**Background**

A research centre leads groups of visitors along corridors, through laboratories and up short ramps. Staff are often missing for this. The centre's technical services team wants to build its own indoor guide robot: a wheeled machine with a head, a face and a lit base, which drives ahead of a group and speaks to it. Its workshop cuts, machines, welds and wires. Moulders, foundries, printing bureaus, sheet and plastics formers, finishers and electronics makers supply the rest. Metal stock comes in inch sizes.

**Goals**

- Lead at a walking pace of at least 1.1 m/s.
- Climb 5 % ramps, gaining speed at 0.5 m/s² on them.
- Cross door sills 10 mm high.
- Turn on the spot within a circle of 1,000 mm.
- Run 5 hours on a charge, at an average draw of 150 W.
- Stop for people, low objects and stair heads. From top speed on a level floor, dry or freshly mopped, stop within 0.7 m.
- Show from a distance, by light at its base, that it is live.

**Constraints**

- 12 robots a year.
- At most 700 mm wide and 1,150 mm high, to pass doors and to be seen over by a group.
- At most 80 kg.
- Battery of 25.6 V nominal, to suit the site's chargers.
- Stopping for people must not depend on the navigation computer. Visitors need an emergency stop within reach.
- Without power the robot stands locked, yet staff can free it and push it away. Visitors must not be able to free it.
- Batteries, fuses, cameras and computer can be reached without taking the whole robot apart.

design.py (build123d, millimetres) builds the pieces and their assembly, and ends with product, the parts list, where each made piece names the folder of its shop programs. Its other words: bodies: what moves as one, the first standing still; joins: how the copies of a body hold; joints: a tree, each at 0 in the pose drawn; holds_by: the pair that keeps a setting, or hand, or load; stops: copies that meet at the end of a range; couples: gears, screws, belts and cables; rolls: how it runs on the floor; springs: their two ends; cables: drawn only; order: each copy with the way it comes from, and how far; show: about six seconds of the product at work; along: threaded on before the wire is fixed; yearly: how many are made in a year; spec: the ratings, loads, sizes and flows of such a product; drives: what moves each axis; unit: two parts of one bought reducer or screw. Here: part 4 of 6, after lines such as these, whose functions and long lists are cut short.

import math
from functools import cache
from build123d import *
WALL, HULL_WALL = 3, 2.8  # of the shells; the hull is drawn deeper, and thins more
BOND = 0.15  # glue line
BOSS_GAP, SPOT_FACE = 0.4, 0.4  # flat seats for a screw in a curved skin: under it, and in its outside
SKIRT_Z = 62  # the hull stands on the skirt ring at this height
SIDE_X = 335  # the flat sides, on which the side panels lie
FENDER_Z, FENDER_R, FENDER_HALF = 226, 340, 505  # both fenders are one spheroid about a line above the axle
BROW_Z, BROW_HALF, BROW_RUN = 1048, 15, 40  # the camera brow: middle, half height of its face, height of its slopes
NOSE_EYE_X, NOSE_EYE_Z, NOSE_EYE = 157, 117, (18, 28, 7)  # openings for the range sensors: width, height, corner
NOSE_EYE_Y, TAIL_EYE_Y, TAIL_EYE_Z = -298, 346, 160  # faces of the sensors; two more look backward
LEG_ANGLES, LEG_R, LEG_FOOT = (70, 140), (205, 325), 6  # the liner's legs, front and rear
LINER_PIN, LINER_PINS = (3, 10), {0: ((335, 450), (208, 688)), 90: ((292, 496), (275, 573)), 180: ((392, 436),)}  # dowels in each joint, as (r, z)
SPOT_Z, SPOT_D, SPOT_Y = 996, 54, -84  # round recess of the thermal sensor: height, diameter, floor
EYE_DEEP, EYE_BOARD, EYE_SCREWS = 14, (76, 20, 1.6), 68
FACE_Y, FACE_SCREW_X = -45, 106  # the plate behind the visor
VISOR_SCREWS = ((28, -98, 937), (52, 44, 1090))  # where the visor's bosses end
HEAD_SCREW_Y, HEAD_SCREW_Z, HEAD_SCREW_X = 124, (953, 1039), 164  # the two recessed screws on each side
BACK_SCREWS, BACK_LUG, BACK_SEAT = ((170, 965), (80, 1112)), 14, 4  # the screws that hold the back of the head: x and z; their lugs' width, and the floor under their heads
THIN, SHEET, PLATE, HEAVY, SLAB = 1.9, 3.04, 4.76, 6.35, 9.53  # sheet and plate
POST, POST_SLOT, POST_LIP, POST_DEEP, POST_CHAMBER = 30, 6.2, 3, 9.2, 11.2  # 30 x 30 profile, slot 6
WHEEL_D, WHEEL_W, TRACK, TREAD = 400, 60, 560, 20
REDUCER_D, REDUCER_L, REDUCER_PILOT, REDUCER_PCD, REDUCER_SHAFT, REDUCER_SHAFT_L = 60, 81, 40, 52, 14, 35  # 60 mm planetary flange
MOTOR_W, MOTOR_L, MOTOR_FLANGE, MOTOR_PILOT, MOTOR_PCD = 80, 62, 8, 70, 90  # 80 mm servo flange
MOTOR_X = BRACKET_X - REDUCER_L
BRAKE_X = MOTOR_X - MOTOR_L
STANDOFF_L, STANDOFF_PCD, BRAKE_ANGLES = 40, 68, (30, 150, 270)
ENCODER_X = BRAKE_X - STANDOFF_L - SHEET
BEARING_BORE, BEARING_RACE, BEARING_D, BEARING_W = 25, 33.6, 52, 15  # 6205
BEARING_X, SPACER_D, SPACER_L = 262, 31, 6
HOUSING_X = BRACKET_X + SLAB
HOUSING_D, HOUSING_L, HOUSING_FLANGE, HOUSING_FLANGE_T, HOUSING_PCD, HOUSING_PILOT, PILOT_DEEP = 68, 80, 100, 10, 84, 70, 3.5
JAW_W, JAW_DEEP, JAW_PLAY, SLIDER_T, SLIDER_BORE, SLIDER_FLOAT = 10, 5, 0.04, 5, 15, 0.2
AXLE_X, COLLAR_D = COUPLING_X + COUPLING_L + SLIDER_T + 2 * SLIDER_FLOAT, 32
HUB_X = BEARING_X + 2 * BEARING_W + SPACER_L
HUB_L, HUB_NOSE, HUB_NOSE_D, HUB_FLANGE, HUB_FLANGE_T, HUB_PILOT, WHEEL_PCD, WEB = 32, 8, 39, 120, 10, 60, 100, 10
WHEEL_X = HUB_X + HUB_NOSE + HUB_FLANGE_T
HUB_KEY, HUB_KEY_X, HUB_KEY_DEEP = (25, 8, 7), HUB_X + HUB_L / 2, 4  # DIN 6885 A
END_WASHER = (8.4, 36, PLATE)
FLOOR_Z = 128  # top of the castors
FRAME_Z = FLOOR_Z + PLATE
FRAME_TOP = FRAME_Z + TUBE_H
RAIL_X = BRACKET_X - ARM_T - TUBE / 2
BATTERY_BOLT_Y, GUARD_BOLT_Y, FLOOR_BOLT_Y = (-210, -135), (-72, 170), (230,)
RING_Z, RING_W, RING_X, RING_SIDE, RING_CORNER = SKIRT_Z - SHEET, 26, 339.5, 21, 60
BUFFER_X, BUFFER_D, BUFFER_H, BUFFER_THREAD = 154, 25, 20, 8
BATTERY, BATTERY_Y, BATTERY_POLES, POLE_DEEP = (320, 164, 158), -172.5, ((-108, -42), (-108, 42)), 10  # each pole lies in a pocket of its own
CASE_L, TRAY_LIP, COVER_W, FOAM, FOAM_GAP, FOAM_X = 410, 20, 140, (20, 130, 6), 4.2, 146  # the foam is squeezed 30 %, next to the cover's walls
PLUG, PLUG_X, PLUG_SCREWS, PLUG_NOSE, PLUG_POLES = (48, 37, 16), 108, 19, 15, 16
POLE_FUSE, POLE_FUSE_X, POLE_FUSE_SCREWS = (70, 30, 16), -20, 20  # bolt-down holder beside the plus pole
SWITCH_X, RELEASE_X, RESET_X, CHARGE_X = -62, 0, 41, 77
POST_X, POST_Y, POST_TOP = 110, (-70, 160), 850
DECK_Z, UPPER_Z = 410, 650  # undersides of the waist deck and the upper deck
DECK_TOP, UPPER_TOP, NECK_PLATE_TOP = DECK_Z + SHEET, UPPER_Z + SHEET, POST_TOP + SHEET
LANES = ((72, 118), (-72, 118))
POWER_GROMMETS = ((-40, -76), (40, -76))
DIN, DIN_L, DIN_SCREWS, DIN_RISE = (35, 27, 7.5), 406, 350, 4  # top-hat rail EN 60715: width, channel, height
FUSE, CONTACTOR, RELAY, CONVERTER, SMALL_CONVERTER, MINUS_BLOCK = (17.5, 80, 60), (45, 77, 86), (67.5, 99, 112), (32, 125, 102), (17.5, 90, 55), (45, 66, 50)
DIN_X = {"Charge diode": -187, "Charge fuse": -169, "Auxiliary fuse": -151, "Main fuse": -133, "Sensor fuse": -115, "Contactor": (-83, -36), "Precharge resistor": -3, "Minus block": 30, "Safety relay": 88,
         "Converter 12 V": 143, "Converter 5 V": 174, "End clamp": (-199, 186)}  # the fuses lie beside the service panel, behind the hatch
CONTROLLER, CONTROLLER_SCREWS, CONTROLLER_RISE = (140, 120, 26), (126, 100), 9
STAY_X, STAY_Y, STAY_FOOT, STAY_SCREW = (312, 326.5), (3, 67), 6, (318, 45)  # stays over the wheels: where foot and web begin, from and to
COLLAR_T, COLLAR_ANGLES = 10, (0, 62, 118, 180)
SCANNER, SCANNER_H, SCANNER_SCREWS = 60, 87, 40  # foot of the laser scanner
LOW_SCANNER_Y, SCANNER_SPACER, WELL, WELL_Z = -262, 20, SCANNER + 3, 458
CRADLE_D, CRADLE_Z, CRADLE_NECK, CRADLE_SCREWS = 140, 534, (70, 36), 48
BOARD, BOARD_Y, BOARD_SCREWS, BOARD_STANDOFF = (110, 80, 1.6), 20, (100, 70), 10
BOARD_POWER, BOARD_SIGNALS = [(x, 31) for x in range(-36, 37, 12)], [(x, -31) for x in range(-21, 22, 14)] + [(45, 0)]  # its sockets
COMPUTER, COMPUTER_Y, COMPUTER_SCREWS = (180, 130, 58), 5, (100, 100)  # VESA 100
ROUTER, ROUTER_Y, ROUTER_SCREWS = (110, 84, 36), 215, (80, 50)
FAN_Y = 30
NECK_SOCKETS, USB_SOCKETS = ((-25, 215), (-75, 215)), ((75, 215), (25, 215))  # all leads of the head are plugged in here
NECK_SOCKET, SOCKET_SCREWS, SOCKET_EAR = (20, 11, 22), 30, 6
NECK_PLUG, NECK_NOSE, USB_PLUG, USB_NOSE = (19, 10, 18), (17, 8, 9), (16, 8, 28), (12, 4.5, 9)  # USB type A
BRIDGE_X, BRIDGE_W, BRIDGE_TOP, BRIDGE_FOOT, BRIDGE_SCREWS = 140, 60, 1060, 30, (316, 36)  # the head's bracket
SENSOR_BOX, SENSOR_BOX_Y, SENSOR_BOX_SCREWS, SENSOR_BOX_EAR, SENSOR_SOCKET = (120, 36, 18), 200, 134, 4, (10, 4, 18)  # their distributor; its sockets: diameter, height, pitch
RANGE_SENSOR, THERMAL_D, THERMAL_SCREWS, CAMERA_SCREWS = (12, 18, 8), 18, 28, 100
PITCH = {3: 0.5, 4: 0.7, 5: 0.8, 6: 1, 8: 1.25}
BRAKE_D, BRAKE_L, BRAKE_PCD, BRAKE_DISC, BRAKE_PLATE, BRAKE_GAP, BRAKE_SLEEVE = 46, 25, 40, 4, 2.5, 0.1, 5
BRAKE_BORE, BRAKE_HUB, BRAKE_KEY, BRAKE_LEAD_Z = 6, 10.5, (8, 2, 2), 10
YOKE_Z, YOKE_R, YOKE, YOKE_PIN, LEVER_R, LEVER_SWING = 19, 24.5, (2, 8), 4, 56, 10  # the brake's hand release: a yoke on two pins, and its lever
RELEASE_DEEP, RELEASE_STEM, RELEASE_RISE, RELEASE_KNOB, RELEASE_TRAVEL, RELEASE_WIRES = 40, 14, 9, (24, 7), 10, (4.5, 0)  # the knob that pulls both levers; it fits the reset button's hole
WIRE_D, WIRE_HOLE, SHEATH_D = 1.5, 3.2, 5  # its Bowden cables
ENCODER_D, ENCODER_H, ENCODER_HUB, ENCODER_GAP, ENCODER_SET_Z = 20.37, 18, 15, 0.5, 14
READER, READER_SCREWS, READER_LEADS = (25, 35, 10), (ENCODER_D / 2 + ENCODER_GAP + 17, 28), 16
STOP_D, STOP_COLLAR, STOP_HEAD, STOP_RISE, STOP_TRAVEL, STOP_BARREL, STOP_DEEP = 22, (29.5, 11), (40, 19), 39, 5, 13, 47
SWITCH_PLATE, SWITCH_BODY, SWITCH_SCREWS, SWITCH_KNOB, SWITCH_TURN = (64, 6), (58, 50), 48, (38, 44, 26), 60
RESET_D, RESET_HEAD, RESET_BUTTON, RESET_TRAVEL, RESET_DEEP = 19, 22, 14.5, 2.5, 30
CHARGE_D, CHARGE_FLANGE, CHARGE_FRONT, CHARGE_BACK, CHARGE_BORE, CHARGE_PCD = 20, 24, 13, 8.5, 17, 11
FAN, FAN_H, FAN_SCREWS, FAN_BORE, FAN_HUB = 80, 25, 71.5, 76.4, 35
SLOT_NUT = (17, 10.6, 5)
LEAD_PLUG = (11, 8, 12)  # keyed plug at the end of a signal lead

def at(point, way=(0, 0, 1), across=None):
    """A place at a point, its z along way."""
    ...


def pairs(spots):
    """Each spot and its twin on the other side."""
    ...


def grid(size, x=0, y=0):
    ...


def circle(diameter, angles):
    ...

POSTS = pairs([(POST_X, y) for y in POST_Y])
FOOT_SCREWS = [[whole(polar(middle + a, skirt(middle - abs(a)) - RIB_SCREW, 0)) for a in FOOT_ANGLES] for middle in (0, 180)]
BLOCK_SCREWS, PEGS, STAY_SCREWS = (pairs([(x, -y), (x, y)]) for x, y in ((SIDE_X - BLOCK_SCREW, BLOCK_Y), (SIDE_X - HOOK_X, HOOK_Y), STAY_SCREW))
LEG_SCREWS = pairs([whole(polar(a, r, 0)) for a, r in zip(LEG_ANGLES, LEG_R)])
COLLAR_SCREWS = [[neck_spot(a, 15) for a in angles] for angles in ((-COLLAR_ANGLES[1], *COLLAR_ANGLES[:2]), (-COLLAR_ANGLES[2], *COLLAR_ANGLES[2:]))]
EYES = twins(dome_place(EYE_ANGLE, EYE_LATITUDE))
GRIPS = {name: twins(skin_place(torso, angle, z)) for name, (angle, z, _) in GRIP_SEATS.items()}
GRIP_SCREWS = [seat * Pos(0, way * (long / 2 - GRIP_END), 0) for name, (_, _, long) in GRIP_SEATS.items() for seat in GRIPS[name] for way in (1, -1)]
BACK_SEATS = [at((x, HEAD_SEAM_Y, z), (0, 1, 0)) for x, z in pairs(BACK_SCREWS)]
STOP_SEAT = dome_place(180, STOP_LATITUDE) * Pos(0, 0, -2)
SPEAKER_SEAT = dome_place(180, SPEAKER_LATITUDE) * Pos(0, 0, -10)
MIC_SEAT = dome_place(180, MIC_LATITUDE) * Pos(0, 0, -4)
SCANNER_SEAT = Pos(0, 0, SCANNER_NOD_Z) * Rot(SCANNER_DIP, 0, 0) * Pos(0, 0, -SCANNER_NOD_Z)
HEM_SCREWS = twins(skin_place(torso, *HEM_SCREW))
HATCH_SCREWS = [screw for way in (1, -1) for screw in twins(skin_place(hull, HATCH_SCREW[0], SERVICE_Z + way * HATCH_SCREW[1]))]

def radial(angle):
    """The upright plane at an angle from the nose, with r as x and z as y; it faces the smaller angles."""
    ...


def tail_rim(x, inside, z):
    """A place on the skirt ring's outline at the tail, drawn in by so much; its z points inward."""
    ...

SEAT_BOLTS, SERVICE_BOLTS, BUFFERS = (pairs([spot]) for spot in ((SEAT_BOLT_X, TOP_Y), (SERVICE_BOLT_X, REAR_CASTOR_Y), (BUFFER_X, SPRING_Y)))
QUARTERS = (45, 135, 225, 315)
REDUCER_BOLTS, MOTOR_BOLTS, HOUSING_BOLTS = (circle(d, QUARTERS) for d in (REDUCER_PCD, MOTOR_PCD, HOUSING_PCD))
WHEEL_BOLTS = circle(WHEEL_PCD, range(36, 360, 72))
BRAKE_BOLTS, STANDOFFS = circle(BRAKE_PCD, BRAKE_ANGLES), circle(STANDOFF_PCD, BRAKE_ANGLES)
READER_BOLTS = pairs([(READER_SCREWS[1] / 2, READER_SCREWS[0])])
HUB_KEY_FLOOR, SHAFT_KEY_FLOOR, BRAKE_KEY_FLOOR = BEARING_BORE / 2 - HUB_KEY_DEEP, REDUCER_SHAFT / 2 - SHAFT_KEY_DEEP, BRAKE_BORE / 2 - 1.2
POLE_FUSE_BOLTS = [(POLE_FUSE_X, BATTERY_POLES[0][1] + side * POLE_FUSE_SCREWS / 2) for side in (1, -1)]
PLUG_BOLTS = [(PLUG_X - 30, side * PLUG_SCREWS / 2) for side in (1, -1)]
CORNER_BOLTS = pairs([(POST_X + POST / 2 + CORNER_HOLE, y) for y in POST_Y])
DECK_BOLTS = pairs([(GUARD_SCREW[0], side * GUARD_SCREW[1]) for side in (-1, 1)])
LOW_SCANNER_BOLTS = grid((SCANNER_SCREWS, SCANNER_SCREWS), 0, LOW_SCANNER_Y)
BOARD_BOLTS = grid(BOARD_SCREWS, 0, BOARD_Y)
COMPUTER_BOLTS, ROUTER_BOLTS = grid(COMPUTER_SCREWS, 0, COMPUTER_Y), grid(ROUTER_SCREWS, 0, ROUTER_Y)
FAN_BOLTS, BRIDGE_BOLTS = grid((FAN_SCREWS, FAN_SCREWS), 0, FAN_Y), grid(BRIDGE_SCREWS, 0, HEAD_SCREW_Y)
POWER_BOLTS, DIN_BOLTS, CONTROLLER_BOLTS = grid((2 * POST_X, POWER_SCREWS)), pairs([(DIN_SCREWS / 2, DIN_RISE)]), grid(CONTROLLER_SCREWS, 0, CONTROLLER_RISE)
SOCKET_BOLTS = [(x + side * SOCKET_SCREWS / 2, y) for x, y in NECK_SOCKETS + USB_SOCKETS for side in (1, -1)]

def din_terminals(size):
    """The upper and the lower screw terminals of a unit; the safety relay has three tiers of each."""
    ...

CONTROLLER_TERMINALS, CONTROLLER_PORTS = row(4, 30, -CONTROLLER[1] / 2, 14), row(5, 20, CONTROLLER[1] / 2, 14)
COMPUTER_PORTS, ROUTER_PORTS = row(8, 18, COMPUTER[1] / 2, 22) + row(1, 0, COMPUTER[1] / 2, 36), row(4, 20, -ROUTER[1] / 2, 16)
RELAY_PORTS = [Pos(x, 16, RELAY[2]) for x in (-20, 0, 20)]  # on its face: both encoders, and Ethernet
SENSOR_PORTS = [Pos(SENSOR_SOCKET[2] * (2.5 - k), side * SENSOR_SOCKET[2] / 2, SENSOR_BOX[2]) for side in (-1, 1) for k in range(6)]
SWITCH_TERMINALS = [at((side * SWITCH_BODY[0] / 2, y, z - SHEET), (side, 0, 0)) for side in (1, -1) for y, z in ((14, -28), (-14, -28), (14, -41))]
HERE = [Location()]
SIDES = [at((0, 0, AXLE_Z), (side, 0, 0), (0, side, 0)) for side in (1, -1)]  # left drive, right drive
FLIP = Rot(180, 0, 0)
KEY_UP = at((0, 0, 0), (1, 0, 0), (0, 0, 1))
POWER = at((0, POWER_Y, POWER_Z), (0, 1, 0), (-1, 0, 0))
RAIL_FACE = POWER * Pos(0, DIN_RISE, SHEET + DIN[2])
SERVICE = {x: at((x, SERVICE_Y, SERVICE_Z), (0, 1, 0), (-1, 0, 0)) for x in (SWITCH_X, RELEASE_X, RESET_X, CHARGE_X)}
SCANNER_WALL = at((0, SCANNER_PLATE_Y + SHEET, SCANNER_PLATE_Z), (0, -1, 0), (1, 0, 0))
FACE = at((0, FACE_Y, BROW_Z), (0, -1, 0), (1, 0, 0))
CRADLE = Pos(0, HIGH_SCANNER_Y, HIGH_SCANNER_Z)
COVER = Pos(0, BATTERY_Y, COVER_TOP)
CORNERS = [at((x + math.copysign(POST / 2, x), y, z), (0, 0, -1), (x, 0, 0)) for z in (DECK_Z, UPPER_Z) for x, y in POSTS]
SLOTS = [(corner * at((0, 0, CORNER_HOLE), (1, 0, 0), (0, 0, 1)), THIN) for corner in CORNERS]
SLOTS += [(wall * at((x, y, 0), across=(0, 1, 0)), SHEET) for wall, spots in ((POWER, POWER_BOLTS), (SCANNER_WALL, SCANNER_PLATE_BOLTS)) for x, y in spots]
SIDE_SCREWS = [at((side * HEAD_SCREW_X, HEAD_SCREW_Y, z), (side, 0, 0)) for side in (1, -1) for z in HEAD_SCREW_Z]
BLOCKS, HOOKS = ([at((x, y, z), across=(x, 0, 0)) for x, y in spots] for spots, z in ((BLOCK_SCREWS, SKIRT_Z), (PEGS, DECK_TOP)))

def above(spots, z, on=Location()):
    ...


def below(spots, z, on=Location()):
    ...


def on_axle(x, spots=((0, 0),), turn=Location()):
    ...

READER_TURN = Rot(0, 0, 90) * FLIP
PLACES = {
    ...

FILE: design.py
    "Coupling slider": on_axle(AXLE_X - SLIDER_FLOAT - SLIDER_T / 2),
    "Motor case": on_axle(MOTOR_X),
    "Motor rotor": on_axle(MOTOR_X),
    "Motor screw": on_axle(MOTOR_X - MOTOR_FLANGE, MOTOR_BOLTS, FLIP),
    "Brake key": on_axle(BRAKE_X - BRAKE_KEY[0] / 2 - 0.2, [(BRAKE_KEY_FLOOR, 0)], KEY_UP),
    "Brake body": on_axle(BRAKE_X, turn=FLIP),
    "Brake plate": on_axle(BRAKE_X, turn=FLIP),
    "Brake rotor": on_axle(BRAKE_X, turn=Rot(0, 0, 90) * FLIP),
    "Brake lever": on_axle(BRAKE_X, turn=FLIP),
    "Brake screw": on_axle(BRAKE_X - BRAKE_L, BRAKE_BOLTS, FLIP),
    "Encoder standoff": on_axle(BRAKE_X, STANDOFFS, FLIP),
    "Encoder plate": on_axle(ENCODER_X),
    "Encoder plate screw": on_axle(ENCODER_X, STANDOFFS, FLIP),
    "Encoder reader": on_axle(ENCODER_X, turn=READER_TURN),
    "Reader screw": on_axle(ENCODER_X - READER[2] + 3.2, READER_BOLTS, FLIP),
    "Encoder ring": on_axle(ENCODER_X, turn=READER_TURN),
    "Ring set screw": [ring * at((0, 0, ENCODER_SET_Z), (x, y, 0)) * Pos(0, 0, BRAKE_BORE / 2 + 4) for ring in on_axle(ENCODER_X, turn=READER_TURN) for x, y in ((1, 0), (0, 1))],
    "Bearing housing": on_axle(HOUSING_X),
    "Housing screw": on_axle(HOUSING_X + HOUSING_FLANGE_T, HOUSING_BOLTS),
    "Stub axle": on_axle(AXLE_X),
    "Bearing inner ring": [side * Pos(0, 0, x) for side in SIDES for x in (BEARING_X, HUB_X - BEARING_W)],
    "Bearing outer ring": [side * Pos(0, 0, x) for side in SIDES for x in (BEARING_X, HUB_X - BEARING_W)],
    "Bearing spacer": on_axle(BEARING_X + BEARING_W),
    "Bore circlip": on_axle(HUB_X + 0.1),
    "Hub key": on_axle(HUB_KEY_X, [(HUB_KEY_FLOOR, 0)], KEY_UP),
    "Wheel hub": on_axle(HUB_X),
    "End washer": on_axle(HUB_X + HUB_L),
    "Axle screw": on_axle(HUB_X + HUB_L + END_WASHER[2]),
    "Wheel centre": on_axle(WHEEL_X),
    "Tyre": on_axle(TRACK / 2),
    "Wheel screw": on_axle(WHEEL_X + WEB, WHEEL_BOLTS),
    # Battery and service panel
    "Battery tray": [Pos(0, BATTERY_Y, FRAME_TOP)],
    "Battery": [Pos(0, BATTERY_Y, FRAME_TOP + THIN)],
    "Battery cover": [Pos(0, BATTERY_Y, FRAME_TOP + THIN)],
    "Foam pad": below(pairs([(FOAM_X, 0)]), -SHEET, COVER),
    "Pole grommet": above(BATTERY_POLES, 0, COVER),
    "Battery socket": above([(PLUG_X, 0)], 0, COVER),
    "Battery plug": above([(PLUG_X, 0)], 0, COVER),
    "Socket screw": below(PLUG_BOLTS, -SHEET, COVER),
    "Socket nut": above(PLUG_BOLTS, PLUG[2], COVER),
    "Battery fuse": above([(POLE_FUSE_X, BATTERY_POLES[0][1])], 0, COVER),
    "Holder screw": below(POLE_FUSE_BOLTS, -SHEET, COVER),
    "Holder nut": above(POLE_FUSE_BOLTS, POLE_FUSE[2], COVER),
    "Case bolt": above(pairs([(RAIL_X, y) for y in BATTERY_BOLT_Y]), FRAME_TOP + THIN + SHEET),
    "Case nut": below(pairs([(RAIL_X, y) for y in BATTERY_BOLT_Y]), FLOOR_Z),
    "Service panel": [Pos(0, 0, FRAME_TOP)],
    "Panel bolt": above(SERVICE_BOLTS, FRAME_TOP + SHEET),
    "Panel nut": below(SERVICE_BOLTS, FLOOR_Z),
    "Main switch plate": [SERVICE[SWITCH_X]],
    "Main switch body": [SERVICE[SWITCH_X]],
    "Main switch knob": [SERVICE[SWITCH_X]],
    "Switch screw": above(grid((SWITCH_SCREWS, SWITCH_SCREWS)), SWITCH_PLATE[1] - 2.5, SERVICE[SWITCH_X]),
    "Reset body": [SERVICE[RESET_X]],
    "Reset button": [SERVICE[RESET_X]],
    "Reset nut": [SERVICE[RESET_X] * Pos(0, 0, 2 - SHEET)],
    "Release body": [SERVICE[RELEASE_X]],
    "Release knob": [SERVICE[RELEASE_X]],
    "Release nut": [SERVICE[RELEASE_X] * Pos(0, 0, 2 - SHEET)],
    "Charge socket": [SERVICE[CHARGE_X] * Pos(0, 0, -SHEET)],
    "Charge socket nut": [SERVICE[CHARGE_X]],
    # Mast, decks and electrics
    "Mast post": above(POSTS, FRAME_Z),
    "Post foot screw": below(POSTS, FLOOR_Z),
    "Post top screw": above(POSTS, NECK_PLATE_TOP),
    "Slot nut": [slot * Pos(0, 0, -POST_LIP) for slot, _ in SLOTS],
    "Slot screw": [slot * Pos(0, 0, thick) for slot, thick in SLOTS],
    "Corner bracket": CORNERS,
    "Corner screw": above(CORNER_BOLTS, DECK_TOP) + above(CORNER_BOLTS, UPPER_TOP) + above(DECK_BOLTS, DECK_TOP),
    "Corner nut": below(CORNER_BOLTS, DECK_Z - THIN) + below(CORNER_BOLTS, UPPER_Z - THIN) + below(DECK_BOLTS, DECK_Z - THIN),
    "Power plate": [POWER],
    "Rail clinch nut": below(DIN_BOLTS, 0, POWER),
    "Controller clinch nut": above(CONTROLLER_BOLTS, SHEET, POWER),
    "Plate grommet": above(POWER_GROMMETS, SHEET, POWER),
    "Top-hat rail": above([(0, DIN_RISE)], SHEET, POWER),
    "Rail screw": above(DIN_BOLTS, SHEET + 1, POWER),
    **{name: [RAIL_FACE * Pos(x, 0, 0) for x in (xs if isinstance(xs, tuple) else [xs])] for name, xs in DIN_X.items()},
    "Motor controller": [POWER * Pos(0, CONTROLLER_RISE, 0) * Rot(0, 180, 0)],
    "Controller screw": below(CONTROLLER_BOLTS, -3, POWER),
    "Waist deck": [Pos(0, 0, DECK_Z)],
    "Deck clinch nut": below(LEG_SCREWS, DECK_Z) + above(STAY_SCREWS, DECK_TOP),
    "Deck grommet": above(LANES, DECK_TOP) + above(LANES, UPPER_TOP) + above(LANES[1:], NECK_PLATE_TOP),
    "Board standoff": above(BOARD_BOLTS, DECK_Z),
    "Interface board": [Pos(0, BOARD_Y, DECK_Z + BOARD_STANDOFF)],
    "Board screw": above(BOARD_BOLTS, DECK_Z + BOARD_STANDOFF + BOARD[2]),
    "Scanner body": [Pos(0, LOW_SCANNER_Y, DECK_TOP + SCANNER_SPACER), CRADLE * SCANNER_SEAT],
    "Scanner cap": [Pos(0, LOW_SCANNER_Y, DECK_TOP + SCANNER_SPACER), CRADLE * SCANNER_SEAT],
    "Scanner spacer": above(LOW_SCANNER_BOLTS, DECK_TOP),
    "Lower scanner screw": below(LOW_SCANNER_BOLTS, DECK_Z),
    "Scanner plate": [SCANNER_WALL],
    "Cradle": [CRADLE],
    "Cradle insert": below(pairs([(CRADLE_SCREWS / 2, 0)]), SHEET, SCANNER_WALL),
    "Cradle screw": below(pairs([(CRADLE_SCREWS / 2, 0)]), 0, SCANNER_WALL),
    "Upper scanner screw": below(grid((SCANNER_SCREWS, SCANNER_SCREWS)), -5, CRADLE * SCANNER_SEAT),
    "Upper deck": [Pos(0, 0, UPPER_Z)],
    "Computer": [Pos(0, COMPUTER_Y, UPPER_TOP)],
    "Computer screw": below(COMPUTER_BOLTS, UPPER_Z),
    "Router": [Pos(0, ROUTER_Y, UPPER_TOP)],
    "Router screw": below(ROUTER_BOLTS, UPPER_Z),
    "Head plate": [Pos(0, 0, POST_TOP)],
    "Head plate clinch nut": below(COLLAR_SCREWS[0] + COLLAR_SCREWS[1] + BRIDGE_BOLTS, POST_TOP),
    "Fan clinch nut": below(FAN_BOLTS, POST_TOP),
    "Fan frame": [Pos(0, FAN_Y, NECK_PLATE_TOP)],
    "Fan rotor": [Pos(0, FAN_Y, NECK_PLATE_TOP)],
    "Fan screw": above(FAN_BOLTS, NECK_PLATE_TOP + FAN_H),
    "Neck socket": above(NECK_SOCKETS, POST_TOP),
    "Neck plug": above(NECK_SOCKETS, POST_TOP),
    "USB socket": above(USB_SOCKETS, POST_TOP),
    "USB plug": above(USB_SOCKETS, POST_TOP),
    "Neck socket screw": above(SOCKET_BOLTS, NECK_PLATE_TOP),
    "Head bracket": [Pos(0, HEAD_SCREW_Y, NECK_PLATE_TOP)],
    "Head clinch nut": [screw * Pos(0, 0, BRIDGE_X - 0.1 - SHEET - HEAD_SCREW_X) * FLIP for screw in SIDE_SCREWS],
    "Head bracket screw": above(BRIDGE_BOLTS, NECK_PLATE_TOP + SHEET),
    # Hull
    **{name: HERE for name in ("Nose shell", "Nose foot rib", "Nose top rib", "Left nose insert", "Right nose insert", "Tail shell", "Tail foot rib", "Tail top rib", "Left tail insert", "Right tail insert")},
    **{name: HERE for name in ("Service bezel", "Service hatch", "Bumper", "Rear bumper", "Skirt edge", "LED strip")},
    "Corner edge": HERE + [Location((0, 0, 2 * FENDER_Z), (0, 180, 0))],
    **{name: HERE for name in ("Left nose stay", "Right nose stay", "Left tail stay", "Right tail stay")},
    "Stay screw": below(STAY_SCREWS, DECK_Z - STAY_FOOT),
    "Range sensor": [at((x, y, z), (0, y, 0), (1, 0, 0)) * Pos(0, 0, -RANGE_SENSOR[2]) for x, y, z in pairs([(NOSE_EYE_X, NOSE_EYE_Y, NOSE_EYE_Z), (NOSE_EYE_X, TAIL_EYE_Y, TAIL_EYE_Z)])],
    "Nose rib insert": below(FOOT_SCREWS[0], SKIRT_Z),
    "Nose screw": below(FOOT_SCREWS[0], RING_Z),
    "Tail rib insert": below(FOOT_SCREWS[1], SKIRT_Z),
    "Tail screw": below(FOOT_SCREWS[1], RING_Z),
    "Hatch insert": [screw * Pos(0, 0, -HULL_WALL - BOSS_GAP) for screw in HATCH_SCREWS],
    "Hatch screw": [screw * Pos(0, 0, -SPOT_FACE) for screw in HATCH_SCREWS],
    "Side panel": [at((side * SIDE_X, 0, FENDER_Z), (side, 0, 0), (0, side, 0)) for side in (1, -1)],
    "Panel block": BLOCKS,
    "Block insert": [place * FLIP for place in BLOCKS],
    "Block screw": [place * FLIP * Pos(0, 0, SHEET) for place in BLOCKS],
    "Panel hook": HOOKS,
    # Waist and torso
    **{name: HERE for name in ("Front left liner", "Front right liner", "Rear left liner", "Rear right liner", "Torso front", "Torso back", "Front collar", "Back collar", "Left seam strip", "Right seam strip")},
    "Liner screw": above(LEG_SCREWS, DECK_TOP + LEG_FOOT),
    "Liner dowel": [radial(angle).location * Pos(r, z, -LINER_PIN[1] / 2) for angle in (0, 180, 90, -90) for r, z in LINER_PINS[abs(angle)]],
    "Collar screw": above(COLLAR_SCREWS[0] + COLLAR_SCREWS[1], NECK_PLATE_TOP + COLLAR_T),
    "Hem insert": [screw * Pos(0, 0, -WALL - BOND) for screw in HEM_SCREWS],
    "Hem screw": HEM_SCREWS,
    **GRIPS,
    "Grip screw": [screw * Pos(0, 0, -WALL - 0.15) * FLIP for screw in GRIP_SCREWS],
    # Head
    **{name: HERE for name in ("Head front", "Head back", "Visor")},
    "Visor insert": [at(spot, (0, 1, 0)) for spot in pairs([*VISOR_SCREWS, (FACE_SCREW_X, FACE_Y, BROW_Z)])],
    "Visor screw": [at(spot, (0, 1, 0)) * Pos(0, 0, 4) for spot in pairs(VISOR_SCREWS)],
    "Eye diffuser": [eye * Pos(0, 0, -5) for eye in EYES],
    "Eye board": [eye * Pos(0, 0, -EYE_DEEP - EYE_BOARD[2]) for eye in EYES],
    "Eye screw": [screw for eye in EYES for screw in below(pairs([(EYE_SCREWS / 2, 0)]), -EYE_DEEP - EYE_BOARD[2], eye)],
    "Face plate": [FACE * Pos(0, 0, -SHEET)],
    "Face plate screw": below(pairs([(FACE_SCREW_X, 0)]), -SHEET, FACE),
    "Depth camera": [FACE],
    "Thermal sensor": [FACE * Pos(0, SPOT_Z - BROW_Z, 0)],
    "Camera screw": below(pairs([(CAMERA_SCREWS / 2, 0), (THERMAL_SCREWS / 2, SPOT_Z - BROW_Z)]), -SHEET, FACE),
    "Stop button body": [STOP_SEAT],
    "Stop button head": [STOP_SEAT],
    "Stop button nut": [STOP_SEAT * Pos(0, 0, 2 - WALL)],
    "Stop button contacts": [STOP_SEAT],
    "Loudspeaker": [SPEAKER_SEAT],
    "Microphone": [MIC_SEAT],
    "Head screw": SIDE_SCREWS,
    "Head back insert": BACK_SEATS,
    "Head back screw": [seat * Pos(0, 0, BACK_SEAT) for seat in BACK_SEATS],
}


def placed(name, piece):
    return [place * piece for place in PLACES[name]]


# ---------------------------------------------------------------- The pieces: made, and bought
def unit(name, material, finish, grams, **more):
    return {"bought": name, "material": material, "finish": finish, "grams": grams, **more}


def threads(d, spots, start, end, male=False, pitch=None):
    return [{"male": male, "d": d, "pitch": pitch or PITCH[d], "from": [x, y, start], "to": [x, y, end]} for x, y in spots]


CENTRE = [(0, 0)]
CASTOR_UNIT = "swivel castor, top plate 100 x 85, 100 x 32 polyurethane, 150 kg"
REDUCER_UNIT = "planetary gearbox 60 mm, two stages, 50 : 1, 44 N m, with lip seal"
MOTOR_UNIT = "brushless motor 24 V 200 W, 3000 rpm, 0.64 N m, 80 mm flange, Hall sensors, rear shaft"
BRAKE_UNIT = "spring-applied brake 0.5 N m, 24 V 7 W, bore 6, 46 x 25, with hand release"
RELEASE_UNIT = "pull knob for a 19 mm panel hole, push-button lock, 10 mm stroke, with two Bowden cables and a switch"
ENCODER_UNIT = "magnetic encoder ring and reader 20, bore 6, 8192 steps, with two independent channels"
WHEEL_UNIT = "drive wheel 400 x 60, polyurethane on aluminium, five holes on 100"
PLUG_UNIT = "two-pole battery connector 50 A"
SWITCH_UNIT = "rotary cam switch 32 A, 2 positions 0-1, 3-pole, plate 64 x 64"
RESET_UNIT = "panel push button 19 mm, momentary, flush, 5 A"
CHARGE_UNIT = "charging socket for a 20 mm panel hole, 4 touch-proof female contacts, 10 A"
GROMMET_UNIT = "rubber grommet for a 40 mm hole, 40 x 32, 3 mm panel"
SCANNER_UNIT = "safety laser scanner 270 degrees, 25 m, switched protective fields to 4 m, two isolated safe outputs (OSSD), 12 V 8 W, Ethernet"
FAN_UNIT = "axial fan 80 x 80 x 25, 12 V, 64 m3/h"
NECK_UNIT = "latching connector, 8 ways, 5 A, with coding key: panel socket and plug"
USB_UNIT = "USB type A connector: panel socket with its lead, and plug"
STOP_UNIT = "emergency stop button 22 mm, 40 mm head, twist release, 2 NC"
PIECES = {
    "Side rail": {"folder": "side_rail", "material": "mild steel S235", "finish": "dark grey paint"},
    "Cross member": {"folder": "cross_member", "material": "mild steel S235", "finish": "dark grey paint"},
    "Rear member": {"folder": "rear_member", "material": "mild steel S235", "finish": "dark grey paint"},
    "Top member": {"folder": "top_member", "material": "mild steel S235", "finish": "dark grey paint"},
    "Crush sleeve": {"folder": "crush_sleeve", "material": "mild steel S235", "finish": "dark grey paint"},
    "Floor plate": {"folder": "floor_plate", "material": "aluminium 5052-H32", "finish": "aluminium"},
    "Floor grommet": unit("push-in rubber grommet for a 9 mm hole, 9 x 5, 5 mm panel", "rubber", "black rubber", 0.6),
    "Floor bolt": {"bought": "ISO4762 M6x35"},
    "Floor nut": {"bought": "ISO7040 M6"},
    "Left wheel guard": {"folder": "left_wheel_guard", "material": "aluminium 5052-H32", "finish": "aluminium"},
    "Right wheel guard": {"folder": "right_wheel_guard", "material": "aluminium 5052-H32", "finish": "aluminium"},
    "Guard bolt": {"bought": "ISO4762 M6x35"},
    "Guard nut": {"bought": "ISO7040 M6"},
    "Pillar": {"folder": "pillar", "material": "aluminium 6061-T6", "finish": "aluminium"},
    "Pillar screw": {"bought": "ISO7380 M6x16"},
    "Skirt ring": {"folder": "skirt_ring", "material": "mild steel S235", "finish": "black paint"},
    "Skirt band": {"folder": "skirt_band", "material": "mild steel S235", "finish": "black paint"},
    "Ring screw": {"bought": "ISO7380 M6x16"},
    "Drop sensor": unit("time-of-flight distance switch 30 to 1500 mm, 24 V 0.4 W, on while it sees the floor", "abs", "black plastic", 10),
    "Drop sensor spacer": unit("aluminium round spacer M3 x 3, plain, outside 6", "aluminium", "aluminium", 0.2),
    "Drop sensor screw": {"bought": "ISO7380 M3x10"},
    "Sensor box": unit("passive sensor distributor 24 V 4 A: nine M8 sockets with plus, minus and signal each, two supply terminals, socket for a ten-core trunk", "pbt", "black plastic", 110),
    "Sensor box screw": {"bought": "ISO7380 M4x10"},
    "Lookout screw": {"bought": "TAPPING 2.9x9.5"},
    "Castor plate": unit(CASTOR_UNIT, "zinc steel", "zinc steel", 295),
    "Castor fork": unit(CASTOR_UNIT, "zinc steel", "zinc steel", 304),
    "Castor wheel": unit(CASTOR_UNIT, "polyurethane rubber", "grey", 198),
    "Castor screw": {"bought": "ISO7380 M8x20"},
    "Castor nut": {"bought": "ISO7040 M8"},
    "Swing arm": {"folder": "swing_arm", "material": "mild steel S235", "finish": "dark grey paint"},
    "Front arm member": {"folder": "front_arm_member", "material": "mild steel S235", "finish": "dark grey paint"},
    "Rear arm member": {"folder": "rear_arm_member", "material": "mild steel S235", "finish": "dark grey paint"},
    "Pivot bush": unit("flanged sintered bush 10 x 16 x 16, flange 22 x 3", "sintered bronze SINT-A50, oil-soaked", "bronze", 16.5),
    "Pivot lug": {"folder": "pivot_lug", "material": "aluminium 6061-T6", "finish": "aluminium"},
    "Lug screw": {"bought": "ISO4762 M6x35"},
    "Pivot pin": {"folder": "pivot_pin", "material": "steel C45", "finish": "steel"},
    "Pin circlip": unit("shaft circlip DIN 471 10 x 1, groove 9.6 x 1.1", "spring steel", "blackened steel", 0.4, flexible=True),
    "Spring spigot": {"folder": "spring_spigot", "material": "mild steel S235", "finish": "zinc steel"},
    "Spring guide": {"folder": "spring_guide", "material": "free-cutting steel 11SMnPb30", "finish": "zinc steel"},
    "Guide screw": {"bought": "ISO4762 M6x40"},
    "Arm spring": {"folder": "arm_spring", "material": "spring steel", "finish": "steel"},
    "Spring seat": {"folder": "spring_seat", "material": "mild steel S235", "finish": "zinc steel"},
    "Seat bolt": {"bought": "ISO4762 M6x35"},
    "Seat nut": {"bought": "ISO7040 M6"},
    "Bump buffer": unit("rubber buffer 25 x 20, steel plate with a tapped hole M6", "rubber", "black rubber", 18, threads=threads(6, CENTRE, 0, -BUFFER_THREAD)),
    "Buffer screw": {"bought": "ISO7380 M6x12"},
    "Rebound washer": unit("polyurethane washer 9.7 x 25 x 3, 90 Shore A", "polyurethane rubber", "black rubber", 1.5),
    "Stop washer": unit("large or penny washer M6, 25 x 1.5, zinc steel", "mild steel", "zinc steel", 5.4),
    "Stop screw": {"bought": "ISO7380 M6x12"},
    "Drive bracket": {"folder": "drive_bracket", "material": "aluminium 6061-T6", "finish": "aluminium"},
    "Bracket dowel": {"bought": "ISO2338 6x18"},
    "Bracket screw": {"bought": "ISO4762 M8x20"},
    "Reducer case": unit(REDUCER_UNIT, "steel", "blackened steel", 950, threads=threads(5, REDUCER_BOLTS, 0, -12) + threads(5, MOTOR_BOLTS, -REDUCER_L, 14 - REDUCER_L)),
    "Reducer output": unit(REDUCER_UNIT, "steel", "steel", 350),
    "Reducer input": unit(REDUCER_UNIT, "steel", "steel", 100),
    "Reducer screw": {"bought": "ISO4762 M5x16"},
    "Reducer key": unit("parallel key DIN6885 A 5 x 5 x 25, steel C45", "steel C45", "bright steel", 4.7),
    "Coupling hub": {"folder": "coupling_hub", "material": "steel C45", "finish": "steel"},
    "Coupling set screw": {"bought": "ISO4026 M5x12"},
    "Coupling slider": {"folder": "coupling_slider", "material": "phosphor bronze", "finish": "bronze"},
    "Motor case": unit(MOTOR_UNIT, "steel", "black paint", 1150, threads=threads(3, BRAKE_BOLTS + STANDOFFS, -MOTOR_L, 8 - MOTOR_L)),
    "Motor rotor": unit(MOTOR_UNIT, "steel", "steel", 420),
    "Motor screw": {"bought": "ISO4762 M5x20"},
    "Brake key": unit("parallel key DIN6885 A 2 x 2 x 8, steel C45", "steel C45", "bright steel", 0.24),
    "Brake body": unit(BRAKE_UNIT, "mild steel S235", "zinc steel", 148),
    "Brake plate": unit(BRAKE_UNIT, "mild steel S235", "steel", 29),
    "Brake rotor": unit(BRAKE_UNIT, "steel hub, aluminium disc with linings", "black", 13),
    "Brake lever": unit(BRAKE_UNIT, "mild steel S235", "zinc steel", 15),
    "Brake screw": {"bought": "ISO4762 M3x30"},
    "Encoder standoff": unit("male-female hexagon standoff M3 x 40 + 6, 5.5 across flats, brass", "brass", "brass", 8.9, threads=threads(3, CENTRE, -0.75, -6, male=True) + threads(3, CENTRE, STANDOFF_L, STANDOFF_L - 6)),
    "Encoder plate": {"folder": "encoder_plate", "material": "mild steel S235", "finish": "zinc steel"},

    "Encoder plate screw": {"bought": "ISO7380 M3x8"},
    "Encoder reader": unit(ENCODER_UNIT, "zinc die casting", "zinc", 32),
    "Reader screw": {"bought": "ISO4762 M3x10"},
    "Encoder ring": unit(ENCODER_UNIT, "mild steel S235", "blackened steel", 29.4, threads=[{"male": False, "d": 3, "pitch": PITCH[3], "from": [ENCODER_HUB / 2 * x, ENCODER_HUB / 2 * y, ENCODER_SET_Z], "to": [BRAKE_BORE / 2 * x, BRAKE_BORE / 2 * y, ENCODER_SET_Z]} for x, y in ((1, 0), (0, 1))]),
    "Ring set screw": {"bought": "ISO4026 M3x4"},
    "Bearing housing": {"folder": "bearing_housing", "material": "aluminium 6061-T6", "finish": "aluminium"},
    "Housing screw": {"bought": "ISO4762 M6x20"},
    "Stub axle": {"folder": "stub_axle", "material": "steel C45", "finish": "steel"},
    "Bearing inner ring": {"bought": "BEARING 6205"},
    "Bearing outer ring": {"bought": "BEARING 6205"},
    "Bearing spacer": {"folder": "bearing_spacer", "material": "free-cutting steel 11SMnPb30", "finish": "steel"},
    "Bore circlip": unit("bore circlip DIN 472 52 x 2, groove 55 x 2.15", "spring steel", "blackened steel", 8.8, flexible=True),
    "Hub key": unit("parallel key DIN6885 A 8 x 7 x 25, steel C45", "steel C45", "bright steel", 10.2),
    "Wheel hub": {"folder": "wheel_hub", "material": "steel C45", "finish": "blackened steel"},
    "End washer": {"folder": "end_washer", "material": "mild steel S235", "finish": "zinc steel"},
    "Axle screw": {"bought": "ISO7380 M8x20"},
    "Wheel centre": unit(WHEEL_UNIT, "aluminium", "aluminium", 2140),
    "Tyre": unit(WHEEL_UNIT, "polyurethane rubber", "dark grey rubber", 1560),
    "Wheel screw": {"bought": "ISO4762 M8x20"},
    "Battery tray": {"folder": "battery_tray", "material": "aluminium 5052-H32", "finish": "aluminium"},
    "Battery": unit("LiFePO4 battery 25.6 V 40 Ah, with protection board and thermistor", "abs", "black plastic", 10000),
    "Battery cover": {"folder": "battery_cover", "material": "aluminium 5052-H32", "finish": "aluminium"},
    "Foam pad": unit("self-adhesive EPDM foam strip 20 x 6, 130 long", "foam", "black rubber", 2),
    "Pole grommet": unit(GROMMET_UNIT, "rubber", "black rubber", 5),
    "Battery socket": unit(PLUG_UNIT, "pc", "grey plastic", 35),
    "Battery plug": unit(PLUG_UNIT, "pc", "grey plastic", 35),
    "Socket screw": {"bought": "ISO7380 M3x25"},
    "Socket nut": {"bought": "ISO10511 M3"},
    "Battery fuse": unit("covered bolt-down fuse holder with MIDI fuse 40 A, 58 V DC", "pa6", "black plastic", 45),
    "Holder screw": {"bought": "ISO7380 M3x25"},
    "Holder nut": {"bought": "ISO10511 M3"},
    "Case bolt": {"bought": "ISO4762 M6x40"},
    "Case nut": {"bought": "ISO7040 M6"},
    "Service panel": {"folder": "service_panel", "material": "aluminium 5052-H32", "finish": "aluminium"},
    "Panel bolt": {"bought": "ISO4762 M6x35"},
    "Panel nut": {"bought": "ISO7040 M6"},
    "Main switch plate": unit(SWITCH_UNIT, "abs", "grey plastic", 20),
    "Main switch body": unit(SWITCH_UNIT, "pa6", "black plastic", 165, threads=threads(4, grid((SWITCH_SCREWS, SWITCH_SCREWS)), -SHEET, -SHEET - 12)),
    "Main switch knob": unit(SWITCH_UNIT, "pa6", "black plastic", 16),
    "Switch screw": {"bought": "ISO7380 M4x12"},
    "Reset body": unit(RESET_UNIT, "stainless steel 304", "stainless steel", 21.6, threads=threads(RESET_D, CENTRE, 0, -16, male=True, pitch=1)),
    "Reset button": unit(RESET_UNIT, "stainless steel 304", "stainless steel", 3.6),
    "Reset nut": unit(RESET_UNIT, "brass", "nickel", 4.2, threads=threads(RESET_D, CENTRE, -2, -5, pitch=1)),
    "Release body": unit(RELEASE_UNIT, "brass", "nickel", 36, threads=threads(RESET_D, CENTRE, 0, -16, male=True, pitch=1)),
    "Release knob": unit(RELEASE_UNIT, "pa6", "yellow plastic", 15),
    "Release nut": unit(RELEASE_UNIT, "brass", "nickel", 4.2, threads=threads(RESET_D, CENTRE, -2, -5, pitch=1)),
    "Charge socket": unit(CHARGE_UNIT, "zinc", "nickel", 19.3, threads=threads(CHARGE_D, CENTRE, 0, CHARGE_FRONT, male=True, pitch=1)),
    "Charge socket nut": unit(CHARGE_UNIT, "brass", "nickel", 2.4, threads=threads(CHARGE_D, CENTRE, 0, 2, pitch=1)),
    "Mast post": {"folder": "mast_post", "material": "aluminium 6063-T6", "finish": "aluminium"},
    "Post foot screw": {"bought": "ISO7380 M6x20"},
    "Post top screw": {"bought": "ISO7380 M6x20"},
    "Slot nut": unit("T-slot nut for profile, slot 6, M5, drop-in with ball, steel", "mild steel", "zinc steel", 6.4, threads=threads(5, CENTRE, 0.9, -SLOT_NUT[2])),
    "Slot screw": {"bought": "ISO7380 M5x10"},
    "Corner bracket": {"folder": "corner_bracket", "material": "mild steel S235", "finish": "zinc steel"},
    "Corner screw": {"bought": "ISO7380 M5x12"},
    "Corner nut": {"bought": "ISO7040 M5"},
    "Power plate": {"folder": "power_plate", "material": "aluminium 5052-H32", "finish": "aluminium"},
    "Rail clinch nut": {"bought": "CLINCH M5"},
    "Controller clinch nut": {"bought": "CLINCH M4"},
    "Plate grommet": unit(GROMMET_UNIT, "rubber", "black rubber", 5),
    "Top-hat rail": unit("top-hat rail EN 60715 35 x 7.5, 406 long", "zinc steel", "zinc steel", 141),
    "Rail screw": {"bought": "ISO7380 M5x8"},
    "Charge fuse": unit("rail-clip fuse holder 10 x 38 with fuse 10 A DC", "pa6", "grey plastic", 60),
    "Main fuse": unit("rail-clip fuse holder 10 x 38 with fuse 32 A DC", "pa6", "grey plastic", 60),
    "Auxiliary fuse": unit("rail-clip fuse holder 10 x 38 with fuse 10 A DC", "pa6", "grey plastic", 60),
    "Sensor fuse": unit("rail-clip fuse holder 10 x 38 with fuse 2 A DC", "pa6", "grey plastic", 60),
    "Charge diode": unit("rail-clip ideal-diode module 40 V 20 A", "pa6", "grey plastic", 70),
    "Contactor": unit("rail-clip contactor 32 A DC, coil 24 V 2.4 W with suppressor diode, mirror contact", "pa6", "grey plastic", 480),
    "Precharge resistor": unit("rail-clip resistor module 47 ohm, for pulses of 20 J", "pa6", "grey plastic", 60),
    "Minus block": unit("rail-clip terminal block 80 A, 10 ways", "pa6", "blue plastic", 130),
    "Safety relay": unit("rail-clip configurable safety relay 24 V 5 W, 24 inputs, also for contact edges and OSSD, 6 safe outputs 2 A, 8 signal outputs, two encoder inputs for safe speed and direction, Ethernet with watchdog", "pa6", "yellow plastic", 430),
    "Converter 12 V": unit("rail-clip DC converter 24 V to 12 V 10 A", "aluminium", "aluminium", 510),
    "Converter 5 V": unit("rail-clip DC converter 24 V to 5 V 3 A", "pa6", "grey plastic", 70),
    "End clamp": unit("rail-clip end clamp with screw, 6 wide", "pa6", "grey plastic", 9),
    "Motor controller": unit("two-channel brushless motor controller 24 V, 2 x 30 A, with encoder inputs, safe torque off and a logic supply of its own", "aluminium", "aluminium", 450),
    "Controller screw": {"bought": "ISO7380 M4x8"},
    "Waist deck": {"folder": "waist_deck", "material": "aluminium 5052-H32", "finish": "aluminium"},
    "Deck clinch nut": {"bought": "CLINCH M5"},
    "Deck grommet": unit(GROMMET_UNIT, "rubber", "black rubber", 5),
    "Board standoff": {"bought": "STANDOFF M3x10"},
    "Interface board": {"folder": "interface_board", "material": "FR4", "finish": "green plastic"},
    "Board screw": {"bought": "ISO7380 M3x6"},
    "Scanner body": unit(SCANNER_UNIT, "pc", "black plastic", 195, threads=threads(3, grid((SCANNER_SCREWS, SCANNER_SCREWS)), 0, 9)),
    "Scanner cap": unit(SCANNER_UNIT, "pc", "#c8501e plastic", 15),
    "Scanner spacer": unit("aluminium round spacer M3 x 20, plain, outside 6", "aluminium", "aluminium", 1.1),
    "Lower scanner screw": {"bought": "ISO4762 M3x30"},
    "Scanner plate": {"folder": "scanner_plate", "material": "aluminium 5052-H32", "finish": "aluminium"},
    "Cradle": {"folder": "cradle", "material": "PA12", "finish": "black paint"},
    "Cradle insert": {"bought": "INSERT M4x8"},
    "Cradle screw": {"bought": "ISO7380 M4x10"},
    "Upper scanner screw": {"bought": "ISO7380 M3x12"},
    "Upper deck": {"folder": "upper_deck", "material": "aluminium 5052-H32", "finish": "aluminium"},
    "Computer": unit("fanless computer 12 V 45 W with audio amplifier, VESA 100", "aluminium", "dark grey paint", 1500, threads=threads(4, grid(COMPUTER_SCREWS), 0, 8)),
    "Computer screw": {"bought": "ISO7380 M4x10"},
    "Router": unit("wireless router 5 V 5 W, three Ethernet ports", "abs", "black plastic", 280, threads=threads(3, grid(ROUTER_SCREWS), 0, 7)),
    "Router screw": {"bought": "ISO7380 M3x8"},
    "Head plate": {"folder": "head_plate", "material": "aluminium 5052-H32", "finish": "aluminium"},
    "Head plate clinch nut": {"bought": "CLINCH M5"},
    "Fan clinch nut": {"bought": "CLINCH M4"},
    "Fan frame": unit(FAN_UNIT, "pbt", "black plastic", 43.5),
    "Fan rotor": unit(FAN_UNIT, "pbt", "dark grey plastic", 30),
    "Fan screw": {"bought": "ISO4762 M4x30"},
    "Neck socket": unit(NECK_UNIT, "pa6", "black plastic", 8, threads=threads(3, pairs([(SOCKET_SCREWS / 2, 0)]), 0, -SOCKET_EAR)),
    "Neck plug": unit(NECK_UNIT, "pa6", "black plastic", 6),
    "USB socket": unit(USB_UNIT, "pvc", "black plastic", 9, threads=threads(3, pairs([(SOCKET_SCREWS / 2, 0)]), 0, -SOCKET_EAR)),
    "USB plug": unit(USB_UNIT, "pvc", "black plastic", 7),
    "Neck socket screw": {"bought": "ISO7380 M3x8"},
    "Head bracket": {"folder": "head_bracket", "material": "aluminium 5052-H32", "finish": "aluminium"},
    "Head clinch nut": {"bought": "CLINCH M4"},
    "Head bracket screw": {"bought": "ISO7380 M5x10"},
    "Nose shell": {"folder": "nose_shell", "material": "ABS", "finish": "white plastic"},
    "Nose foot rib": {"folder": "nose_foot_rib", "material": "PA12", "finish": "white plastic"},
    "Nose top rib": {"folder": "nose_top_rib", "material": "PA12", "finish": "white plastic"},
    "Left nose insert": {"folder": "left_nose_insert", "material": "PA12", "finish": "black paint"},
    "Right nose insert": {"folder": "right_nose_insert", "material": "PA12", "finish": "black paint"},
    "Tail shell": {"folder": "tail_shell", "material": "ABS", "finish": "white plastic"},
    "Tail foot rib": {"folder": "tail_foot_rib", "material": "PA12", "finish": "white plastic"},
    "Tail top rib": {"folder": "tail_top_rib", "material": "PA12", "finish": "white plastic"},
    "Left tail insert": {"folder": "left_tail_insert", "material": "PA12", "finish": "black paint"},
    "Right tail insert": {"folder": "right_tail_insert", "material": "PA12", "finish": "black paint"},
    "Service bezel": {"folder": "service_bezel", "material": "PA12", "finish": "black paint"},
    "Service hatch": {"folder": "service_hatch", "material": "PA12", "finish": "white paint"},
    "Hatch insert": {"bought": "INSERT M4x8"},
    "Hatch screw": {"bought": "ISO7380 M4x10"},
    "Left nose stay": {"folder": "left_nose_stay", "material": "PA12", "finish": "white plastic"},
    "Right nose stay": {"folder": "right_nose_stay", "material": "PA12", "finish": "white plastic"},
    "Left tail stay": {"folder": "left_tail_stay", "material": "PA12", "finish": "white plastic"},
    "Right tail stay": {"folder": "right_tail_stay", "material": "PA12", "finish": "white plastic"},
    "Stay screw": {"bought": "ISO7380 M5x12"},
    "Bumper": unit("rubber contact edge 18 x 9, self-adhesive, 790 long, with end caps", "rubber EPDM", "#2a2a2c rubber", 110),
    "Rear bumper": unit("rubber contact edge 18 x 9, self-adhesive, 820 long, with end caps", "rubber EPDM", "#2a2a2c rubber", 115),
    "Corner edge": unit("rubber contact edge 18 x 9, self-adhesive, 140 long, with end caps", "rubber EPDM", "#2a2a2c rubber", 20),
    "Skirt edge": unit("rubber contact edge 17 x 8, self-adhesive, 2400 long, joined to a ring", "rubber EPDM", "black rubber", 350),
    "LED strip": unit("side-bending LED strip, blue, 12 V 17 W, 30 LEDs a metre, self-adhesive, in silicone", "silicone", "#18b4ff plastic", 90),
    "Range sensor": unit("time-of-flight range sensor 5 V 0.1 W, 60 degree field", "abs", "black plastic", 3),
    "Nose rib insert": {"bought": "INSERT M5x8"},
    "Nose screw": {"bought": "ISO7380 M5x10"},
    "Tail rib insert": {"bought": "INSERT M5x8"},
    "Tail screw": {"bought": "ISO7380 M5x10"},
    "Side panel": {"folder": "side_panel", "material": "ABS", "finish": "white plastic"},
    "Panel block": {"folder": "panel_block", "material": "PA12", "finish": "white plastic"},
    "Block insert": {"bought": "INSERT M4x8"},
    "Block screw": {"bought": "ISO7380 M4x10"},
    "Panel hook": {"folder": "panel_hook", "material": "PA12", "finish": "white plastic"},
    "Front left liner": {"folder": "front_left_liner", "material": "PA12", "finish": "black paint"},
    "Front right liner": {"folder": "front_right_liner", "material": "PA12", "finish": "black paint"},
    "Rear left liner": {"folder": "rear_left_liner", "material": "PA12", "finish": "black paint"},
    "Rear right liner": {"folder": "rear_right_liner", "material": "PA12", "finish": "black paint"},
    "Torso front": {"folder": "torso_front", "material": "ABS", "finish": "white plastic"},
    "Torso back": {"folder": "torso_back", "material": "ABS", "finish": "white plastic"},
    "Front collar": {"folder": "front_collar", "material": "PA12", "finish": "white plastic"},
    "Back collar": {"folder": "back_collar", "material": "PA12", "finish": "white plastic"},
    "Left seam strip": {"folder": "left_seam_strip", "material": "PA12", "finish": "white plastic"},
    "Right seam strip": {"folder": "right_seam_strip", "material": "PA12", "finish": "white plastic"},
    "Liner screw": {"bought": "ISO7380 M5x12"},
    "Liner dowel": {"bought": "ISO2338 3x10"},
    "Collar screw": {"bought": "ISO7380 M5x16"},
    "Hem insert": {"bought": "INSERT M4x8"},
    "Hem screw": {"bought": "ISO7380 M4x10"},
    "Upper grip": {"folder": "upper_grip", "material": "PA12", "finish": "black paint"},
    "Lower grip": {"folder": "lower_grip", "material": "PA12", "finish": "black paint"},
    "Grip screw": {"bought": "TAPPING 2.9x9.5"},
    "Head front": {"folder": "head_front", "material": "PA12", "finish": "white paint"},
    "Head back": {"folder": "head_back", "material": "PA12", "finish": "white paint"},
    "Visor": {"folder": "visor", "material": "PA12", "finish": "black paint"},
    "Visor insert": {"bought": "INSERT M3x6"},
    "Visor screw": {"bought": "ISO7380 M3x10"},
    "Eye diffuser": {"folder": "eye_diffuser", "material": "acrylic", "finish": "#2f78ff plastic"},
    "Eye board": {"folder": "eye_board", "material": "FR4", "finish": "green plastic"},
    "Eye screw": {"bought": "TAPPING 2.2x6.5"},
    "Face plate": {"folder": "face_plate", "material": "aluminium 5052-H32", "finish": "black paint"},
    "Face plate screw": {"bought": "ISO7380 M3x8"},
    "Depth camera": unit("USB depth camera 5 V 2.5 W", "abs", "#303032 plastic", 170, threads=threads(3, pairs([(CAMERA_SCREWS / 2, 0)]), 0, 7)),
    "Thermal sensor": unit("USB thermal array sensor 5 V 0.2 W", "aluminium", "#5a2428 paint", 30, threads=threads(3, pairs([(THERMAL_SCREWS / 2, 0)]), 0, 7)),
    "Camera screw": {"bought": "ISO7380 M3x8"},
    "Stop button body": unit(STOP_UNIT, "pa6", "black plastic", 14, threads=threads(STOP_D, CENTRE, -STOP_BARREL, -0.5, male=True, pitch=1.5)),
    "Stop button head": unit(STOP_UNIT, "pa6", "red plastic", 14),
    "Stop button nut": unit(STOP_UNIT, "pa6", "grey plastic", 4, threads=threads(STOP_D, CENTRE, -8, -2, pitch=1.5)),
    "Stop button contacts": unit(STOP_UNIT, "pa6", "grey plastic", 28),
    "Loudspeaker": unit("loudspeaker 57 mm, 4 ohm, 3 W", "steel", "black plastic", 35),
    "Microphone": unit("electret microphone 9.7 mm with shielded lead", "aluminium", "aluminium", 0.7),
    "Head screw": {"bought": "ISO7380 M4x30"},
    "Head back insert": {"bought": "INSERT M4x8"},
    "Head back screw": {"bought": "ISO7380 M4x12"},
}


# ---------------------------------------------------------------- Cables
BEND = 3.4  # radius of a cable's bends, in diameters
PLUS_6, MINUS_6, PLUS_1, MINUS_1 = (4.8, "red rubber"), (4.8, "black rubber"), (3, "red rubber"), (3, "black rubber")  # single cores of 6 and 1.5 mm2
MOTOR_CORD, SUPPLY_CORD, DATA_CORD, THIN_CORD = (7.5, "orange rubber"), (4.6, "black rubber"), (4.2, "blue rubber"), (4, "grey rubber")  # 3 x 2.5 mm2 with Hall lines; 2 x 0.75; twisted pairs; 2 to 4 x 0.25
TRUNK_CORD = (5, "grey rubber")  # 10 x 0.25
DIN_SIZES = dict(zip(DIN_X, (FUSE, FUSE, FUSE, FUSE, FUSE, CONTACTOR, FUSE, MINUS_BLOCK, RELAY, CONVERTER, SMALL_CONVERTER)))


def end(name, point, way, copy=0):
    """Where a cable leaves a copy, in the piece's coordinates."""
    return PLACES[name][copy] * at(point, way)


def socket(name, sockets, number, long, copy=0):
    return PLACES[name][copy] * sockets[number] * Pos(0, 0, long)


def top(name, number, copy=0):
    return socket(name, din_terminals(DIN_SIZES[name])[0], number, 2, copy)


def bottom(name, number, copy=0):
    return socket(name, din_terminals(DIN_SIZES[name])[1], number, 2, copy)


def main_switch(number):
    return socket("Main switch body", SWITCH_TERMINALS, number, 2)


def controller(number):
    return socket("Motor controller", CONTROLLER_TERMINALS + CONTROLLER_PORTS, number, 4)


def computer(number):
    return socket("Computer", COMPUTER_PORTS, number, LEAD_PLUG[2])


def router(number):
    return socket("Router", ROUTER_PORTS, number, LEAD_PLUG[2])


def board(number):
    return end("Interface board", (*(BOARD_POWER + BOARD_SIGNALS)[number], BOARD[2]), (0, 0, 1))


def pole(number):
    return end("Battery", (*BATTERY_POLES[number], BATTERY[2] - POLE_DEEP), (0, 0, 1))


def plug(name, x, side):
    return end(name, (x, side * PLUG_POLES / 2, PLUG[2] / 2), (x, 0, 0))


def charge_pin(number):
    return end("Charge socket", (*circle(CHARGE_PCD, QUARTERS)[number], -CHARGE_BACK - 5), (0, 0, -1))


def neck_plug(copy, x):
    return end("Neck plug", (x, 0, NECK_PLUG[2]), (0, 0, 1), copy)


def neck_socket(copy, x):
    return end("Neck socket", (x, 0, -NECK_SOCKET[2]), (0, 0, -1), copy)


def usb_plug(copy):
    return end("USB plug", (0, 0, USB_PLUG[2]), (0, 0, 1), copy)


def scanner(copy, side):
    return end("Scanner body", (6 * side, 0, 0), (0, 0, -1), copy)


def motor(copy):
    return end("Motor case", (0, MOTOR_W / 2 + 12, -MOTOR_L / 2), (0, 1, 0), copy)


def brake(copy):
    return end("Brake body", (0, -BRAKE_D / 2, BRAKE_LEAD_Z), (0, -1, 0), copy)


def encoder(copy, side):
    return end("Encoder reader", (ENCODER_D / 2 + ENCODER_GAP + READER[0] + 4, side * READER_LEADS / 2, READER[2] / 2), (1, 0, 0), copy)


def relay_port(number):
    return socket("Safety relay", RELAY_PORTS, number, LEAD_PLUG[2])


def sensor_box(number):
    return socket("Sensor box", SENSOR_PORTS, number, SENSOR_SOCKET[1])


def back_of(name, deep=0, copy=0, y=0):
    return end(name, (0, y, -deep), (0, 0, -1), copy)


def skirt_end(x, inside, z):
    return at(tail_rim(x, inside, z).position, (0, -1, 0))


def lead(kind, start, route, finish):
    """A cable that runs square. Each move of its route is an axis and the place on it; without a number, in line with the far end."""
    d, colour = kind
    radius = BEND * d
    points, goal = [start.position, (start * Pos(0, 0, radius)).position], (finish * Pos(0, 0, radius)).position
    for move in route.split():
        points.append(Vector([(float(move[1:]) if move[1:] else far) if axis == move[0] else near for axis, near, far in zip("xyz", points[-1], goal)]))
    points.append(finish.position)
    through = [(start.position, Plane(start).z_dir)]
    for before, corner, after in zip(points, points[1:], points[2:]):
        a, b = (corner - before).normalized(), (after - corner).normalized()
        if (reach := radius * math.tan(math.radians(a.get_angle(b)) / 2)) > 0.1:
            through += [(corner - a * reach, a), (corner + b * reach, b)]
    through.append((finish.position, -Plane(finish).z_dir))
    through = [through[0]] + [now for last, now in zip(through, through[1:]) if (now[0] - last[0]).length > 0.5]
    return {"d": d, "finish": colour, "through": [["frame", [round(c, 2) for c in point], [round(c, 4) for c in way]] for point, way in through]}


def drive_lead(kind, start, route, finish):
    """A cable from a drive. Its first two legs are one free bow, which takes up the swing arm's travel."""
    cable = lead(kind, start, route, finish)
    first, _, _, *rest = cable["through"]
    return {**cable, "through": [["swing arm", *first[1:]], *rest]}


def bowden(side, course):
    """Sheath and wire from the release knob to a brake's lever; the course gives points and directions on the way."""
    x, hand = RELEASE_WIRES[0] * (1, -1)[side], ("left", "right")[side]
    point = lambda body, place: [body, [round(c, 2) for c in place.position], [round(c, 4) for c in Plane(place).z_dir]]
    stops = [end("Release body", (x, 0, -RELEASE_DEEP), (0, 0, -1)), *[at(*spot) for spot in course], end("Encoder plate", (LEVER_R, 0, 0), (0, 0, 1), side)]
    sheath = [point("frame", stop) for stop in stops[:-1]] + [point("swing arm", stops[-1])]
    wire = [point("brake release", stops[0] * Pos(0, 0, -3)), *sheath, point(f"{hand} brake lever", end("Brake lever", (LEVER_R, 0, YOKE_Z), (0, 0, -1), side))]
    return [{"d": SHEATH_D, "finish": "black plastic", "through": sheath}, {"d": WIRE_D, "finish": "steel", "through": wire}]


CABLES = [
    # Brake release
    *bowden(0, [((-28, 220, 224), (-0.1, -1, -0.1)), ((-34, 176, 222), (-0.1, -1, -0.1)), ((-38, 124, 212), (0, -1, -0.15))]),
    *bowden(1, [((28, 220, 224), (0.1, -1, -0.1)), ((30, 176, 222), (0, -1, 0)), ((28, 130, 222), (-0.1, -1, 0.1)), ((8, -6, 294), (0, -1, 0)), ((14, -54, 248), (0, 0, -1))]),
    # Battery to the motor controller
    lead(PLUS_6, pole(0), "z", plug("Battery fuse", -POLE_FUSE[0] / 2, 0)),
    lead(PLUS_6, plug("Battery fuse", POLE_FUSE[0] / 2, 0), "x y", plug("Battery socket", -PLUG[0], -1)),
    lead(MINUS_6, pole(1), "z x y", plug("Battery socket", -PLUG[0], 1)),
    lead(PLUS_6, plug("Battery plug", PLUG[0] - PLUG_NOSE, -1), "x202 z282 y140 z192 y x", bottom("Main fuse", 1)),
    lead(MINUS_6, plug("Battery plug", PLUG[0] - PLUG_NOSE, 1), "x168 z280 y-8 x36 z238 y x", bottom("Minus block", 0)),
    lead(PLUS_6, top("Main fuse", 0), "y x z", main_switch(3)),
    lead(PLUS_6, main_switch(0), "z370 x y", top("Contactor", 1)),
    lead(PLUS_6, bottom("Contactor", 1), "x", bottom("Contactor", 0, 1)),
    lead(PLUS_6, bottom("Contactor", 0, 1), "z244 x", bottom("Precharge resistor", 0)),
    lead(PLUS_6, top("Precharge resistor", 0), "z370 x", top("Contactor", 0, 1)),
    lead(PLUS_6, top("Contactor", 0, 1), "z406 y x90 z214 x", controller(2)),
    lead(MINUS_6, top("Minus block", 0), "z406 y x-60 z208 x", controller(1)),
    # Drives
    drive_lead(MOTOR_CORD, motor(0), "z324 y106 z x y", controller(3)),
    drive_lead(MOTOR_CORD, motor(1), "z324 y106 z x y", controller(0)),
    drive_lead(THIN_CORD, brake(0), "z276 y84 z196 y136 x y", bottom("Safety relay", 0)),
    drive_lead(THIN_CORD, brake(1), "z276 y84 z188 x-32 y x", bottom("Safety relay", 1)),
    drive_lead(DATA_CORD, encoder(0, -1), "z324 y84 z x72 y x", controller(8)),
    drive_lead(DATA_CORD, encoder(1, 1), "z324 y84 z356 x8 z396 x y", controller(4)),
    drive_lead(DATA_CORD, encoder(0, 1), "z304 y92 z272 x56 z184 y280 x20 y z352 x z", relay_port(1)),
    drive_lead(DATA_CORD, encoder(1, -1), "z304 y92 z190 y z x", relay_port(0)),
    lead(DATA_CORD, controller(7), "z400 y112 x78 z x", computer(6)),
    # Auxiliary supply and charging
    lead(PLUS_6, top("Main fuse", 1), "y x z", main_switch(5)),
    lead(PLUS_6, main_switch(2), "z406 x z y", top("Auxiliary fuse", 1)),
    lead(PLUS_1, bottom("Auxiliary fuse", 0), "z250 y184 x-36 z226 x y", bottom("Converter 12 V", 0)),
    lead(PLUS_1, bottom("Auxiliary fuse", 1), "y z214 x", bottom("Safety relay", 7)),
    lead(PLUS_1, bottom("Converter 12 V", 1), "z220 x", bottom("Converter 5 V", 0)),
